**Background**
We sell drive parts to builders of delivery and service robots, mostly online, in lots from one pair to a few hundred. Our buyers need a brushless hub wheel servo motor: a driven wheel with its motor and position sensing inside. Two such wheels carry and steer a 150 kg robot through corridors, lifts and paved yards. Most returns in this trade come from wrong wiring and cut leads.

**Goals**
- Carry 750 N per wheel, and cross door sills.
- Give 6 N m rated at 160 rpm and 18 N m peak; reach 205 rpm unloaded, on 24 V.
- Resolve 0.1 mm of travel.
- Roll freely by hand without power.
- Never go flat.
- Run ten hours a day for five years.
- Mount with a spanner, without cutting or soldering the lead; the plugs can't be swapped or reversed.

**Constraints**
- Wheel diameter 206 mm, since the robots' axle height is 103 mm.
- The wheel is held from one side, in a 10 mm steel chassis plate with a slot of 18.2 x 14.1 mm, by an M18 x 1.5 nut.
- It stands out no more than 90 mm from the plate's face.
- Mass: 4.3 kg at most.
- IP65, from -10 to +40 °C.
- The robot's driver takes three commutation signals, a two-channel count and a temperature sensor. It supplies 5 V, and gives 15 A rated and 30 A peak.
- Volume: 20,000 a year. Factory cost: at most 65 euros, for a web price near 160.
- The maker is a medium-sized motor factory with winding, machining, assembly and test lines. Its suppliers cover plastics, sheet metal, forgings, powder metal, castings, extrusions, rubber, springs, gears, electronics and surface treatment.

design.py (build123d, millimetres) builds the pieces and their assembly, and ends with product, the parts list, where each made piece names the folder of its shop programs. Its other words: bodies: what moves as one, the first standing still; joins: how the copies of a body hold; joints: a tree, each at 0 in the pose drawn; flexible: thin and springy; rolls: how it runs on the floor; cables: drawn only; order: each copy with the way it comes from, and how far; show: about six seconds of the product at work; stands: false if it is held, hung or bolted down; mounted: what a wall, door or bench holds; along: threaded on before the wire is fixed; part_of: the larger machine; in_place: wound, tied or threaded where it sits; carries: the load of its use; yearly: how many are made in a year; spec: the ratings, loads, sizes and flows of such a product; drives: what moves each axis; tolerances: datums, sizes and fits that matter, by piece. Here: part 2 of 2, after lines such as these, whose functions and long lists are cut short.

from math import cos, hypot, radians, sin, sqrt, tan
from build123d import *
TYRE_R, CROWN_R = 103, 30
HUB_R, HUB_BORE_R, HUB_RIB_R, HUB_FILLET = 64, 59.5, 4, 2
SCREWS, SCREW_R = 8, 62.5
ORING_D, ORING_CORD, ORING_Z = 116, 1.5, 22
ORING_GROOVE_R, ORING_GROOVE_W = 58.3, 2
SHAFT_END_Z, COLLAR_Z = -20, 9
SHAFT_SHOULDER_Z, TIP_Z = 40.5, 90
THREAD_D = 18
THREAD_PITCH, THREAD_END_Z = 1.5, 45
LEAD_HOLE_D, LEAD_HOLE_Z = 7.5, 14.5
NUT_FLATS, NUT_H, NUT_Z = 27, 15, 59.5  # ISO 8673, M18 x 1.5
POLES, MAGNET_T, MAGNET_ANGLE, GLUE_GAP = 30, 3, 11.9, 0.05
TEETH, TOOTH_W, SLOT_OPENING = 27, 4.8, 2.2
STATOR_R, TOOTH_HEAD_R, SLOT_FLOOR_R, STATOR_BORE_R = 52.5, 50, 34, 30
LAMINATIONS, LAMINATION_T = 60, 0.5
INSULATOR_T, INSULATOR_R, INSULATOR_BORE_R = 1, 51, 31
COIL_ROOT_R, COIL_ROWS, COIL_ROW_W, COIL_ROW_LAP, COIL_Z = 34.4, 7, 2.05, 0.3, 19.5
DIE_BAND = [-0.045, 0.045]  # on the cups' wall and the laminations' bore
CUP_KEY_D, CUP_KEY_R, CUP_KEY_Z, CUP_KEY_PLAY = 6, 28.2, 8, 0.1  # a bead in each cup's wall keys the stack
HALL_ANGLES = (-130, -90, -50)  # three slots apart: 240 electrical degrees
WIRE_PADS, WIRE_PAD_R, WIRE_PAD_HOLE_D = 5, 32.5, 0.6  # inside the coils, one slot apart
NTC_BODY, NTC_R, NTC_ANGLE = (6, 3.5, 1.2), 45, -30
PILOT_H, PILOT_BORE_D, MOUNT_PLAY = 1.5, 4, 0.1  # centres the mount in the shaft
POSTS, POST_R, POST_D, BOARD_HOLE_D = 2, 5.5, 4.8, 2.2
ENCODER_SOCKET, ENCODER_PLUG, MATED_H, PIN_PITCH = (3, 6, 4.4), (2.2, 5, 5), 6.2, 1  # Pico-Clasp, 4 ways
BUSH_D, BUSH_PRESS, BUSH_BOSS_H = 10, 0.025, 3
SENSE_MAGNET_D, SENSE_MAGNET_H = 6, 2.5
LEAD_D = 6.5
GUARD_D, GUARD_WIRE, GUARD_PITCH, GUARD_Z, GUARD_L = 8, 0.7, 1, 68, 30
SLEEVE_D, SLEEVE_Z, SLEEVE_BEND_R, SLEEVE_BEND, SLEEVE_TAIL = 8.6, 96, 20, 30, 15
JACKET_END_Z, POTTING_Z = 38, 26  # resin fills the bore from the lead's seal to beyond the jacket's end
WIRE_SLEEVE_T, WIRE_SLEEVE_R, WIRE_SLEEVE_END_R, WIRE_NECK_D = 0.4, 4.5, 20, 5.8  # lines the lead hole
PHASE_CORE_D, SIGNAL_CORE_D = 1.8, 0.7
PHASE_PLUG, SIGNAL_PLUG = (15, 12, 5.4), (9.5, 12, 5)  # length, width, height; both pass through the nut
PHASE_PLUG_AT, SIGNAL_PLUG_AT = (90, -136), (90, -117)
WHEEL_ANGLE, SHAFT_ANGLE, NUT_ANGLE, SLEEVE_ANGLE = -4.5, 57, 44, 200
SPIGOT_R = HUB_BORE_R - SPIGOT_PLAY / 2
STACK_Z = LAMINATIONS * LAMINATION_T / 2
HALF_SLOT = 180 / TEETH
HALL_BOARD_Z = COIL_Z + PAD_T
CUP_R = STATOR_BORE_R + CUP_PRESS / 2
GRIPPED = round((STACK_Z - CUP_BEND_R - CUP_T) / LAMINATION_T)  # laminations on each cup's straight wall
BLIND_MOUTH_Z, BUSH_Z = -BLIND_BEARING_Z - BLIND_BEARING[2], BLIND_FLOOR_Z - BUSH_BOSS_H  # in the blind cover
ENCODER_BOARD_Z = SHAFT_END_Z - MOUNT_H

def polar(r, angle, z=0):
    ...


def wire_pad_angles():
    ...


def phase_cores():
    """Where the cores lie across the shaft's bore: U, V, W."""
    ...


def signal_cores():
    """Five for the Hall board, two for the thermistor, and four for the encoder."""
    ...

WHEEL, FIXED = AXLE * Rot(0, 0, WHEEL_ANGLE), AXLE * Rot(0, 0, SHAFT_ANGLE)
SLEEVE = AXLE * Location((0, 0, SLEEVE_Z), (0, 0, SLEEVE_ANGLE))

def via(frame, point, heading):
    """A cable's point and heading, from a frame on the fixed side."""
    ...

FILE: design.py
def inner_wire(d, finish, core, *onward):
    """A wire from its place core in the jacket's end, down the bore, and out of the lead hole and the tie."""
    z = LEAD_HOLE_Z - core.Y
    way = [((core.X, core.Y, JACKET_END_Z), (0, 0, -1)), ((core.X, core.Y, LEAD_HOLE_Z + BUNDLE_BEND_R), (0, 0, -1)), ((core.X, -BUNDLE_BEND_R, z), (0, -1, 0)),
           ((core.X, -WIRE_SLEEVE_END_R, z), (0, -1, 0)), *onward]
    return {"d": d, "finish": finish, "through": [via(FIXED, *step) for step in way]}


def hall_wire(core, angle, finish):
    """Up into a wire pad from below; it is soldered, since no usual plug bears the heat on the coils."""
    return inner_wire(SIGNAL_CORE_D, finish, core, (polar(WIRE_PAD_R - 2.5, angle, HALL_BOARD_Z - 2.5), polar(1, angle)), (polar(WIRE_PAD_R, angle, HALL_BOARD_Z), (0, 0, 1)))


def thermistor_wire(core, side):
    aside = polar(0.4 * side, NTC_ANGLE + 90)
    return inner_wire(SIGNAL_CORE_D, "white plastic", core, (polar(25 - 0.4 * side, -62, 17.5), polar(1, 20, 0.1)),
                      (polar(COIL_ROOT_R - 1, NTC_ANGLE, COIL_Z + 0.6) + aside, polar(1, NTC_ANGLE, 0.1)), (polar(NTC_R - NTC_BODY[0] / 2, NTC_ANGLE, COIL_Z + 0.6) + aside, polar(1, NTC_ANGLE)))


def encoder_wire(core, pin, finish):
    """Straight on through the shaft to the encoder's plug, pin pitches off its middle."""
    way = [(core.X, core.Y, JACKET_END_Z), (core.X, core.Y, COLLAR_Z), (0, pin * PIN_PITCH, SHAFT_END_Z + 2 * PILOT_H), (0, pin * PIN_PITCH, ENCODER_BOARD_Z + MATED_H)]
    return {"d": SIGNAL_CORE_D, "finish": finish, "through": [via(FIXED, point, (0, 0, -1)) for point in way]}


def tooth_angle(number):
    return HALF_SLOT * (2 * number - 1) - 90


def phase_wire(core, number, reach, finish):
    """From the tie round one bend, and over the cup's rim to the root of its first coil."""
    angle = tooth_angle(number)
    heading = 2 * angle + 90
    bend = Vector(core.X, -WIRE_SLEEVE_END_R, LEAD_HOLE_Z - core.Y) + polar(reach, angle, reach * PHASE_BEND_RISE)
    return inner_wire(PHASE_CORE_D, finish, core, (bend, polar(1, heading, 0.2)), (polar(COIL_ROOT_R, angle, LINK_Z), polar(1, heading)))


def coil_link(first, last, r):
    """Winding wire on the blind side, from one group's last coil round the insulator to the next group; the links within a group are not drawn"""
    start, end = tooth_angle(first), tooth_angle(last)
    way = [(polar(COIL_ROOT_R, start, -LINK_Z), polar(1, start + 135))]
    way += [(polar(r, a, -LINK_Z), polar(1, a + 90)) for a in (start + 12, (start + end) / 2, end - 12)]
    way += [(polar(COIL_ROOT_R, end, -LINK_Z), polar(1, end + 45))]
    return {"d": 1.1, "finish": "copper", "through": [via(FIXED, *step) for step in way]}


LINK_Z, BUNDLE_BEND_R = STACK_Z + INSULATOR_T + 1.5, 6.5
PHASE_BEND_REACH, PHASE_BEND_RISE = (9.5, 6, 7), 0.17
# Each phase has three groups of three coils, nine teeth apart, and a group's middle coil is wound the other way.
# The groups count down from these first coils of U, V and W, so that each Hall sensor lies between two groups: neutral timing both ways.
PHASE_STARTS = (-3, 0, 3)
WORLD, LAP = Location(), GUARD_Z + GUARD_L - SLEEVE_Z
SLEEVE_WAY = Vector(sin(radians(SLEEVE_BEND)), 0, cos(radians(SLEEVE_BEND)))
SLEEVE_KNEE = Vector(SLEEVE_BEND_R * (1 - SLEEVE_WAY.Z), 0, LAP + SLEEVE_BEND_R * SLEEVE_WAY.X)
FORK = (40, -124, LEAD_D / 2)

cables = [
    {"d": LEAD_D, "finish": "black rubber", "through": [
        via(FIXED, (0, 0, JACKET_END_Z), (0, 0, 1)), via(SLEEVE, (0, 0, LAP), (0, 0, 1)), via(SLEEVE, SLEEVE_KNEE, SLEEVE_WAY), via(SLEEVE, SLEEVE_KNEE + SLEEVE_WAY * SLEEVE_TAIL, SLEEVE_WAY),
        via(WORLD, (-28, -155, 55), (-0.25, -0.35, -1)), via(WORLD, (-80, -192, LEAD_D / 2), (-1, -0.2, 0)), via(WORLD, (-124, -158, LEAD_D / 2), (0, 1, 0)),
        via(WORLD, (-88, -122, LEAD_D / 2), (1, 0, 0)), via(WORLD, FORK, (1, 0, 0))]},
    *[{"d": PHASE_CORE_D, "finish": colour, "through": [via(WORLD, (FORK[0], FORK[1] - 1 + k, FORK[2] - 1), (1, 0, 0)), via(WORLD, (PHASE_PLUG_AT[0], PHASE_PLUG_AT[1] + 3.5 * k, PHASE_PLUG[2] / 2), (1, 0, 0))]}
      for k, colour in zip((-1, 0, 1), ("yellow plastic", "green plastic", "blue plastic"))],
    {"d": 3, "finish": "black rubber", "through": [via(WORLD, (FORK[0], FORK[1] + 1, FORK[2] + 1), (1, 0, 0)), via(WORLD, (*SIGNAL_PLUG_AT, SIGNAL_PLUG[2] / 2), (1, 0, 0))]},
    *[phase_wire(core, start, reach, f"{colour} plastic") for core, start, reach, colour in zip(phase_cores(), PHASE_STARTS, PHASE_BEND_REACH, ("yellow", "green", "blue"))],
    *[hall_wire(core, angle, f"{colour} plastic") for core, angle, colour in zip(signal_cores(), wire_pad_angles(), ("yellow", "red", "green", "black", "blue"))],
    *[thermistor_wire(core, side) for core, side in zip(signal_cores()[5:], (-1, 1))],
    *[encoder_wire(core, 1.5 - k, f"{colour} plastic") for k, (core, colour) in enumerate(zip(signal_cores()[7:], ("red", "black", "orange", "purple")))],
    *[coil_link(start - 9 * group - 9, start - 9 * group - 2, 30.8 + 1.2 * k) for k, start in enumerate(PHASE_STARTS) for group in (0, 1)],
    *[coil_link(start - 20, start - 17, 29.6) for start in PHASE_STARTS[:2]],  # star point
]


def copies(name, count, first=1):
    return [f"{name}-{k}" for k in range(first, first + count)]


def put(names, way, travel):
    return {"put": [names] if isinstance(names, str) else names, "from": way, "travel": travel}


FRONT, BACK = [0, -1, 0], [0, 1, 0]
KEY_SIDE, LEAD_SIDE = (list(polar(1, SHAFT_ANGLE + turn).rotate(Axis.X, 90)) for turn in (90, -90))
laminations, liners, coils, wedges = copies("Lamination", LAMINATIONS), copies("Slot liner", TEETH), copies("Coil", TEETH), copies("Slot wedge", TEETH)
magnets = copies("North magnet", POLES // 2) + copies("South magnet", POLES // 2)
halls = copies("Hall sensor", len(HALL_ANGLES))
spigot_lands = [{"at": [SPIGOT_R, 0, ORING_Z + side * ORING_GROOVE_W], "size": "h7"} for side in (1, -1)]

product = {
    "name": "Hub servo wheel, 206 mm, honeycomb tyre",
    "yearly": 20000,
    "part_of": "service robot",
    "stands": False,
    "mounted": ["Shaft-1"],
    "pieces": {
        "Tyre": {"folder": "tyre", "material": "rubber NR", "finish": "black rubber"},
        "Hub": {"folder": "hub", "material": "aluminium A380", "finish": "aluminium"},
        "Front cover": {"folder": "front_cover", "material": "aluminium A380", "finish": "#cfd0d2 paint"},
        "Blind cover": {"folder": "blind_cover", "material": "aluminium A380", "finish": "#cfd0d2 paint"},
        "Flux ring": {"folder": "flux_ring", "material": "mild steel S235", "finish": "zinc steel"},
        "Magnet bush": {"folder": "magnet_bush", "material": "brass C360", "finish": "brass"},
        "Shaft": {"folder": "shaft", "material": "alloy steel 42CrMo4", "finish": "blackened steel",
                  "threads": [{"male": True, "d": THREAD_D, "pitch": THREAD_PITCH, "from": [0, 0, TIP_Z], "to": [0, 0, THREAD_END_Z]}]},
        "Carrier hub": {"folder": "carrier_hub", "material": "structural steel S355", "finish": "black paint"},
        "Carrier cup": {"folder": "carrier_cup", "material": "steel DC01", "finish": "black paint"},
        "Lamination": {"folder": "lamination", "material": "electrical steel M400-50A", "finish": "steel"},
        "End insulator": {"folder": "end_insulator", "material": "PET", "finish": "#d8c23a plastic"},
        "Slot liner": {"folder": "slot_liner", "material": "PET", "finish": "white plastic"},
        "Slot wedge": {"folder": "slot_wedge", "material": "PET", "finish": "#d8c23a plastic"},
        "Hall pad": {"folder": "hall_pad", "material": "PET", "finish": "white plastic"},
        "Hall board": {"folder": "hall_board", "material": "FR4", "finish": "green plastic"},
        "Encoder mount": {"folder": "encoder_mount", "material": "PA6-GF30", "finish": "black plastic"},
        "Encoder board": {"folder": "encoder_board", "material": "FR4", "finish": "green plastic"},
        "Guard spring": {"folder": "guard_spring", "material": "stainless steel 304", "finish": "stainless steel"},
        "Coil": {"bought": "enamelled copper winding wire 3 x 0.56 mm, class 180, 20 turns", "material": "copper", "finish": "copper", "grams": 11},
        "North magnet": {"bought": "NdFeB N38H arc magnet 30 x 11 x 3, north inside", "material": "NdFeB", "finish": "nickel", "grams": 7.5},
        "South magnet": {"bought": "NdFeB N38H arc magnet 30 x 11 x 3, south inside", "material": "NdFeB", "finish": "nickel", "grams": 7.5},
        "Encoder magnet": {"bought": "MAGNET 6x2.5"},  # magnetised across its diameter
        "Hall sensor": {"bought": "Hall latch SS41F, TO-92S, 4.5 to 24 V", "finish": "black plastic", "grams": 0.1},
        "Thermistor": {"bought": "NTC thermistor 10k B3950, flat epoxy head", "finish": "black plastic", "grams": 0.1},
        "Encoder chip": {"bought": "MagnTek MT6835 magnetic angle encoder, TSSOP-16", "finish": "black plastic", "grams": 0.1},  # set to 4,096 lines
        "Front bearing inner": {"bought": "BEARING 6005"},  # both bearings are 2RS C3
        "Front bearing outer": {"bought": "BEARING 6005"},
        "Blind bearing inner": {"bought": "BEARING 6003"},
        "Blind bearing outer": {"bought": "BEARING 6003"},
        "Circlip": {"bought": "circlip DIN 471 20x1.2", "material": "spring steel", "finish": "blackened steel", "grams": 1.3, "flexible": True},
        "Snap ring": {"bought": "snap ring for shafts SW 25, circlip without lugs", "material": "spring steel", "finish": "blackened steel", "grams": 1.1, "flexible": True},
        "Wave washer": {"bought": "bearing preload wave washer 17.3x21.5x0.3", "material": "spring steel", "finish": "blackened steel", "grams": 0.3, "flexible": True},
        "Key": {"bought": "parallel key DIN 6885 A 6x6x12", "material": "steel C45", "finish": "steel", "grams": 3},
        "Shaft seal": {"bought": "rotary shaft seal TC 25x32x5 NBR", "material": "rubber NBR", "finish": "black rubber", "grams": 3},
        "Cover seal": {"bought": "ORING 116x1.5", "material": "rubber NBR"},
        "Cover screw": {"bought": "ISO4762 M3x10", "material": "stainless steel 304", "finish": "stainless steel"},  # with a locking patch
        "Board screw": {"bought": "ISO7045 M2x12", "material": "stainless steel 304", "finish": "stainless steel"},  # with a locking patch
        "Encoder socket": {"bought": "Molex Pico-Clasp 501331-0407 socket, 4 ways, 2 A, 105 C", "material": "PA6-GF30", "finish": "white plastic", "grams": 0.2},
        "Encoder plug": {"bought": "Molex Pico-Clasp 501330-0400 plug, 4 ways, 2 A, 105 C", "material": "PBT-GF30", "finish": "white plastic", "grams": 0.1},
        "Washer": {"bought": "plain washer 19x34x3 for M18, ISO 7089, zinc plated", "material": "mild steel S235", "finish": "zinc steel", "grams": 14.7},
        "Lock washer": {"bought": "split lock washer DIN 127 B18, zinc plated", "material": "spring steel", "finish": "zinc steel", "grams": 9.5},
        "Nut": {"bought": "hexagon nut M18x1.5, ISO 8673, zinc plated", "material": "steel C45", "finish": "zinc steel", "grams": 44,
                "threads": [{"male": False, "d": THREAD_D, "pitch": THREAD_PITCH, "from": [0, 0, 0], "to": [0, 0, NUT_H]}]},
        "Wire sleeve": {"bought": "silicone glass-braid sleeving 7 mm", "material": "silicone", "finish": "white plastic", "grams": 0.1},
        "Cable tie": {"bought": "cable tie 2.5 x 100, heat-stabilised, cut off", "material": "PA6", "finish": "white plastic", "grams": 0.1},
        "Lead seal": {"bought": "sealing insert of a cable gland, NBR, 6.5 x 9.6 x 6", "material": "rubber NBR", "finish": "black rubber", "grams": 0.3},
        "Potting": {"bought": "two-part epoxy potting resin, low viscosity, 155 C", "material": "epoxy", "finish": "black plastic", "grams": 1},
        "Lead sleeve": {"bought": "adhesive-lined heat-shrink sleeve 12/4", "material": "TPE", "finish": "black rubber", "grams": 0.7},
        "Phase plug": {"bought": "MR30 3-pole plug, 15 A, 30 A peak", "material": "PA6", "finish": "yellow plastic", "grams": 2},
        "Signal plug": {"bought": "JST PHD 10-way plug, 2 mm pitch", "material": "PA6", "finish": "white plastic", "grams": 1},
    },
    "bodies": {
        "stator": ["Shaft-1"],
        "wheel": ["Tyre-1", "Hub-1", "Flux ring-1", *magnets, "Front cover-1", "Blind cover-1", *copies("Cover seal", 2), *copies("Cover screw", 2 * SCREWS),
                  "Front bearing outer-1", "Blind bearing outer-1", "Shaft seal-1", "Magnet bush-1", "Encoder magnet-1"],
    },
    "joins": [
        ["Carrier hub-1", "Shaft-1", "press"],
        *[[cup, "Carrier hub-1", "weld"] for cup in copies("Carrier cup", 2)],
        ["Carrier cup-1", "Carrier cup-2", "weld"],  # spot welds
        *[[a, b, "glue"] for a, b in zip(laminations, laminations[1:])],  # bonding varnish
        *[[name, "Carrier cup-2", "press"] for name in laminations[:GRIPPED]],
        *[[name, "Carrier cup-1", "press"] for name in laminations[-GRIPPED:]],
        ["End insulator-1", laminations[0], "glue"], ["End insulator-2", laminations[-1], "glue"],
        *[[coil, "End insulator-2", "glue"] for coil in coils],  # impregnating varnish
        *[[liner, coil, "glue"] for liner, coil in zip(liners, coils)],
        *[[wedge, coil, "glue"] for wedge, coil in zip(wedges, coils)],
        *[["Hall pad-1", coil, "glue"] for coil in coils[:3] + coils[-3:]],
        ["Hall board-1", "Hall pad-1", "glue"],
        *[[hall, "Hall board-1", "solder"] for hall in halls],
        ["Thermistor-1", "Coil-5", "glue"],
        ["Wire sleeve-1", "Shaft-1", "glue"],  # with RTV silicone
        ["Cable tie-1", "Wire sleeve-1", "tie"],
        ["Encoder socket-1", "Encoder board-1", "solder"], ["Encoder chip-1", "Encoder board-1", "solder"],
        ["Circlip-1", "Shaft-1", "snap"], ["Snap ring-1", "Shaft-1", "snap"],
        ["Washer-1", "Shaft-1", "rests"], ["Lock washer-1", "Shaft-1", "rests"],  # they hang behind the nut until the chassis plate is clamped
        ["Lead seal-1", "Shaft-1", "press"], ["Potting-1", "Shaft-1", "glue"],
        ["Guard spring-1", "Lead seal-1", "glue"], ["Lead sleeve-1", "Guard spring-1", "glue"],  # the spring's end is dipped in RTV silicone
        ["Flux ring-1", "Hub-1", "press"], ["Tyre-1", "Hub-1", "press"],
        *[[name, "Flux ring-1", "glue"] for name in magnets],
        ["Front bearing outer-1", "Front cover-1", "press"], ["Blind bearing outer-1", "Blind cover-1", "press"],  # both with retaining compound as well
        ["Shaft seal-1", "Front cover-1", "press"], ["Magnet bush-1", "Blind cover-1", "press"], ["Encoder magnet-1", "Magnet bush-1", "glue"],
    ],
    "tolerances": {  # the cover registers, and the press fits of the magnet bush and the stack
        "Front cover": {"features": spigot_lands},
        "Blind cover": {"features": [*spigot_lands, {"at": [BUSH_D / 2, 0, BUSH_Z + SENSE_MAGNET_H / 2], "size": "JS7"}]},
        "Hub": {"features": [{"at": [HUB_BORE_R, 0, side * ORING_Z], "size": "H7"} for side in (1, -1)]},
        "Magnet bush": {"features": [{"at": [(BUSH_D + BUSH_PRESS) / 2, 0, SENSE_MAGNET_H / 2], "size": "js7"}]},
        "Carrier cup": {"features": [{"at": [CUP_R, 0, CUP_KEY_Z], "size": DIE_BAND}]},
        "Lamination": {"features": [{"at": [STATOR_BORE_R, 0, LAMINATION_T / 2], "size": DIE_BAND}]},
    },
    "joints": [{"name": "wheel", "type": "hinge", "on": "stator", "moves": "wheel", "at": [0, 0, TYRE_R], "axis": [0, 1, 0]}],
    # All coils and magnets: 1.25 N m/A rms (19.6 N m at 18 A), and between lines 0.69 ohm and 0.108 V/rpm peak.
    # Of the 24 V, the top speed of 205 rpm takes 22.2 unloaded, and the rated 6 N m at the rated 160 rpm take 21.5.
    "drives": [{"joint": "wheel", "by": ["Coil-1", "North magnet-1"], "rated": 6, "peak": 18, "speed": 205 * 6, "brake": False}],
    "rolls": {"along": [1, 0, 0], "wheels": [["wheel", "Tyre-1"]], "driven_by": "wheel"},
    "carries": [{"on": ["Tyre-1"], "newtons": 750, "way": [0, 0, 1]}],
    # Supplies, all from the robot's servo driver (24 to 48 V, 15 A rated, 30 A peak), which also holds the fuse and the stop circuit:
    #   motor    24 V, 6 A rated, 18 A peak (rms): phase plug, three 1 mm2 wires for 150 C (yellow U, green V, blue W), 27 coils in star
    #   sensors  5 V, 50 mA: signal plug, nine wires
    #     Hall board     +5 V, ground, Hall U, V, W to the driver's commutation inputs (red, black, yellow, green, blue)
    #     encoder board  +5 V, ground, A, B to the driver's counter by the encoder plug (red, black, orange, purple; its supply is spliced in the potting)
    #     thermistor     two wires to the driver's temperature input (white pair)
    "cables": cables,
    "order": [
        {"group": "stator", "steps": [
            {"put": [laminations[0]]}, *[put(name, FRONT, 10) for name in laminations[1:]],  # bonded on a keyed mandrel
            put("Carrier cup-1", FRONT, 20), put("Carrier cup-2", BACK, 20),  # round end first, bead in the keyway, until their bottoms meet
            put("Carrier hub-1", FRONT, 30),  # keyway toward the beads; after welding, its bore is finished true to the stack's rim
            put("End insulator-1", BACK, 10), put("End insulator-2", FRONT, 10),
            put(liners, FRONT, 40),
            *[{"put": [coil], "in_place": "wound"} for coil in coils],
            put(wedges, FRONT, 40),
            put("Hall pad-1", FRONT, 10), put(halls, FRONT, 20), put("Hall board-1", FRONT, 10), put("Thermistor-1", FRONT, 10)]},
        {"group": "encoder", "steps": [{"put": ["Encoder board-1"]}, put("Encoder chip-1", BACK, 10), put("Encoder socket-1", FRONT, 10)]},
        {"group": "axle", "steps": [
            {"put": ["Shaft-1"]}, put("Key-1", KEY_SIDE, 15), put("@stator", BACK, 60), put("Circlip-1", BACK, 20),
            put("Lead seal-1", FRONT, 40),  # the lead is threaded from the tip, and a tube pushes its seal down to the step
            put("Wire sleeve-1", LEAD_SIDE, 20), {"put": ["Cable tie-1"], "in_place": "tied"},
            {"put": ["Potting-1"], "in_place": "poured"},  # tip down, by a needle through the open blind end, onto the seal
            put("Guard spring-1", FRONT, 30),
            put("Encoder mount-1", BACK, 10), put("Encoder plug-1", BACK, 10), put("@encoder", BACK, 10),  # plugged in the open; the slack goes back into the bore
            put(copies("Board screw", POSTS), BACK, 20)]},
        {"group": "blind cover", "steps": [
            {"put": ["Blind cover-1"]}, put("Magnet bush-1", FRONT, 30), put("Encoder magnet-1", FRONT, 30),
            put(["Blind bearing inner-1", "Blind bearing outer-1"], FRONT, 20), put("Cover seal-2", FRONT, 20)]},  # each bearing is pressed in by its outer ring
        {"group": "front cover", "steps": [
            {"put": ["Front cover-1"]}, put(["Front bearing inner-1", "Front bearing outer-1"], BACK, 20), put("Cover seal-1", BACK, 10)]},
        {"put": ["Hub-1"]}, put("Flux ring-1", FRONT, 50),
        put(magnets[:POLES // 2], FRONT, 50), put(magnets[POLES // 2:], FRONT, 50),  # a slotted mandrel sets them at their pitch while the glue cures
        put("Tyre-1", FRONT, 60),
        put("@axle", FRONT, 70),  # a guided press holds the shaft and the hub in line against the magnets' pull, until the front cover is screwed down
        put("@front cover", FRONT, 80), put(copies("Cover screw", SCREWS), FRONT, 20), put("Snap ring-1", FRONT, 70),
        put("Wave washer-1", BACK, 25), put("@blind cover", BACK, 30), put(copies("Cover screw", SCREWS, SCREWS + 1), BACK, 20),
        put("Shaft seal-1", FRONT, 70),  # it and the snap ring go on over a fitting sleeve
        put("Washer-1", FRONT, 70), put("Lock washer-1", FRONT, 70), put("Nut-1", FRONT, 50), put("Lead sleeve-1", FRONT, 20),  # slid on wide, then shrunk
        put(["Phase plug-1", "Signal plug-1"], [1, 0, 0], 20),  # soldered and crimped onto the lead
    ],
    "show": [{"move": {"wheel": 360}, "seconds": 2.5}, {"move": {"wheel": -180}, "seconds": 2.5}, {"move": {"wheel": 0}, "seconds": 1.5}],
    "spec": {"grams": 3750, "volts": 24, "ip": 65, "mates": [["Shaft-1", "M18x1.5"]],
             "loads": [{"joint": "wheel", "newton_metres": 18},
                       *[{"in": name, "bar": 0.3} for name in ("Front cover-1", "Blind cover-1")]]},  # the air shut inside, warmed by 90 K
}
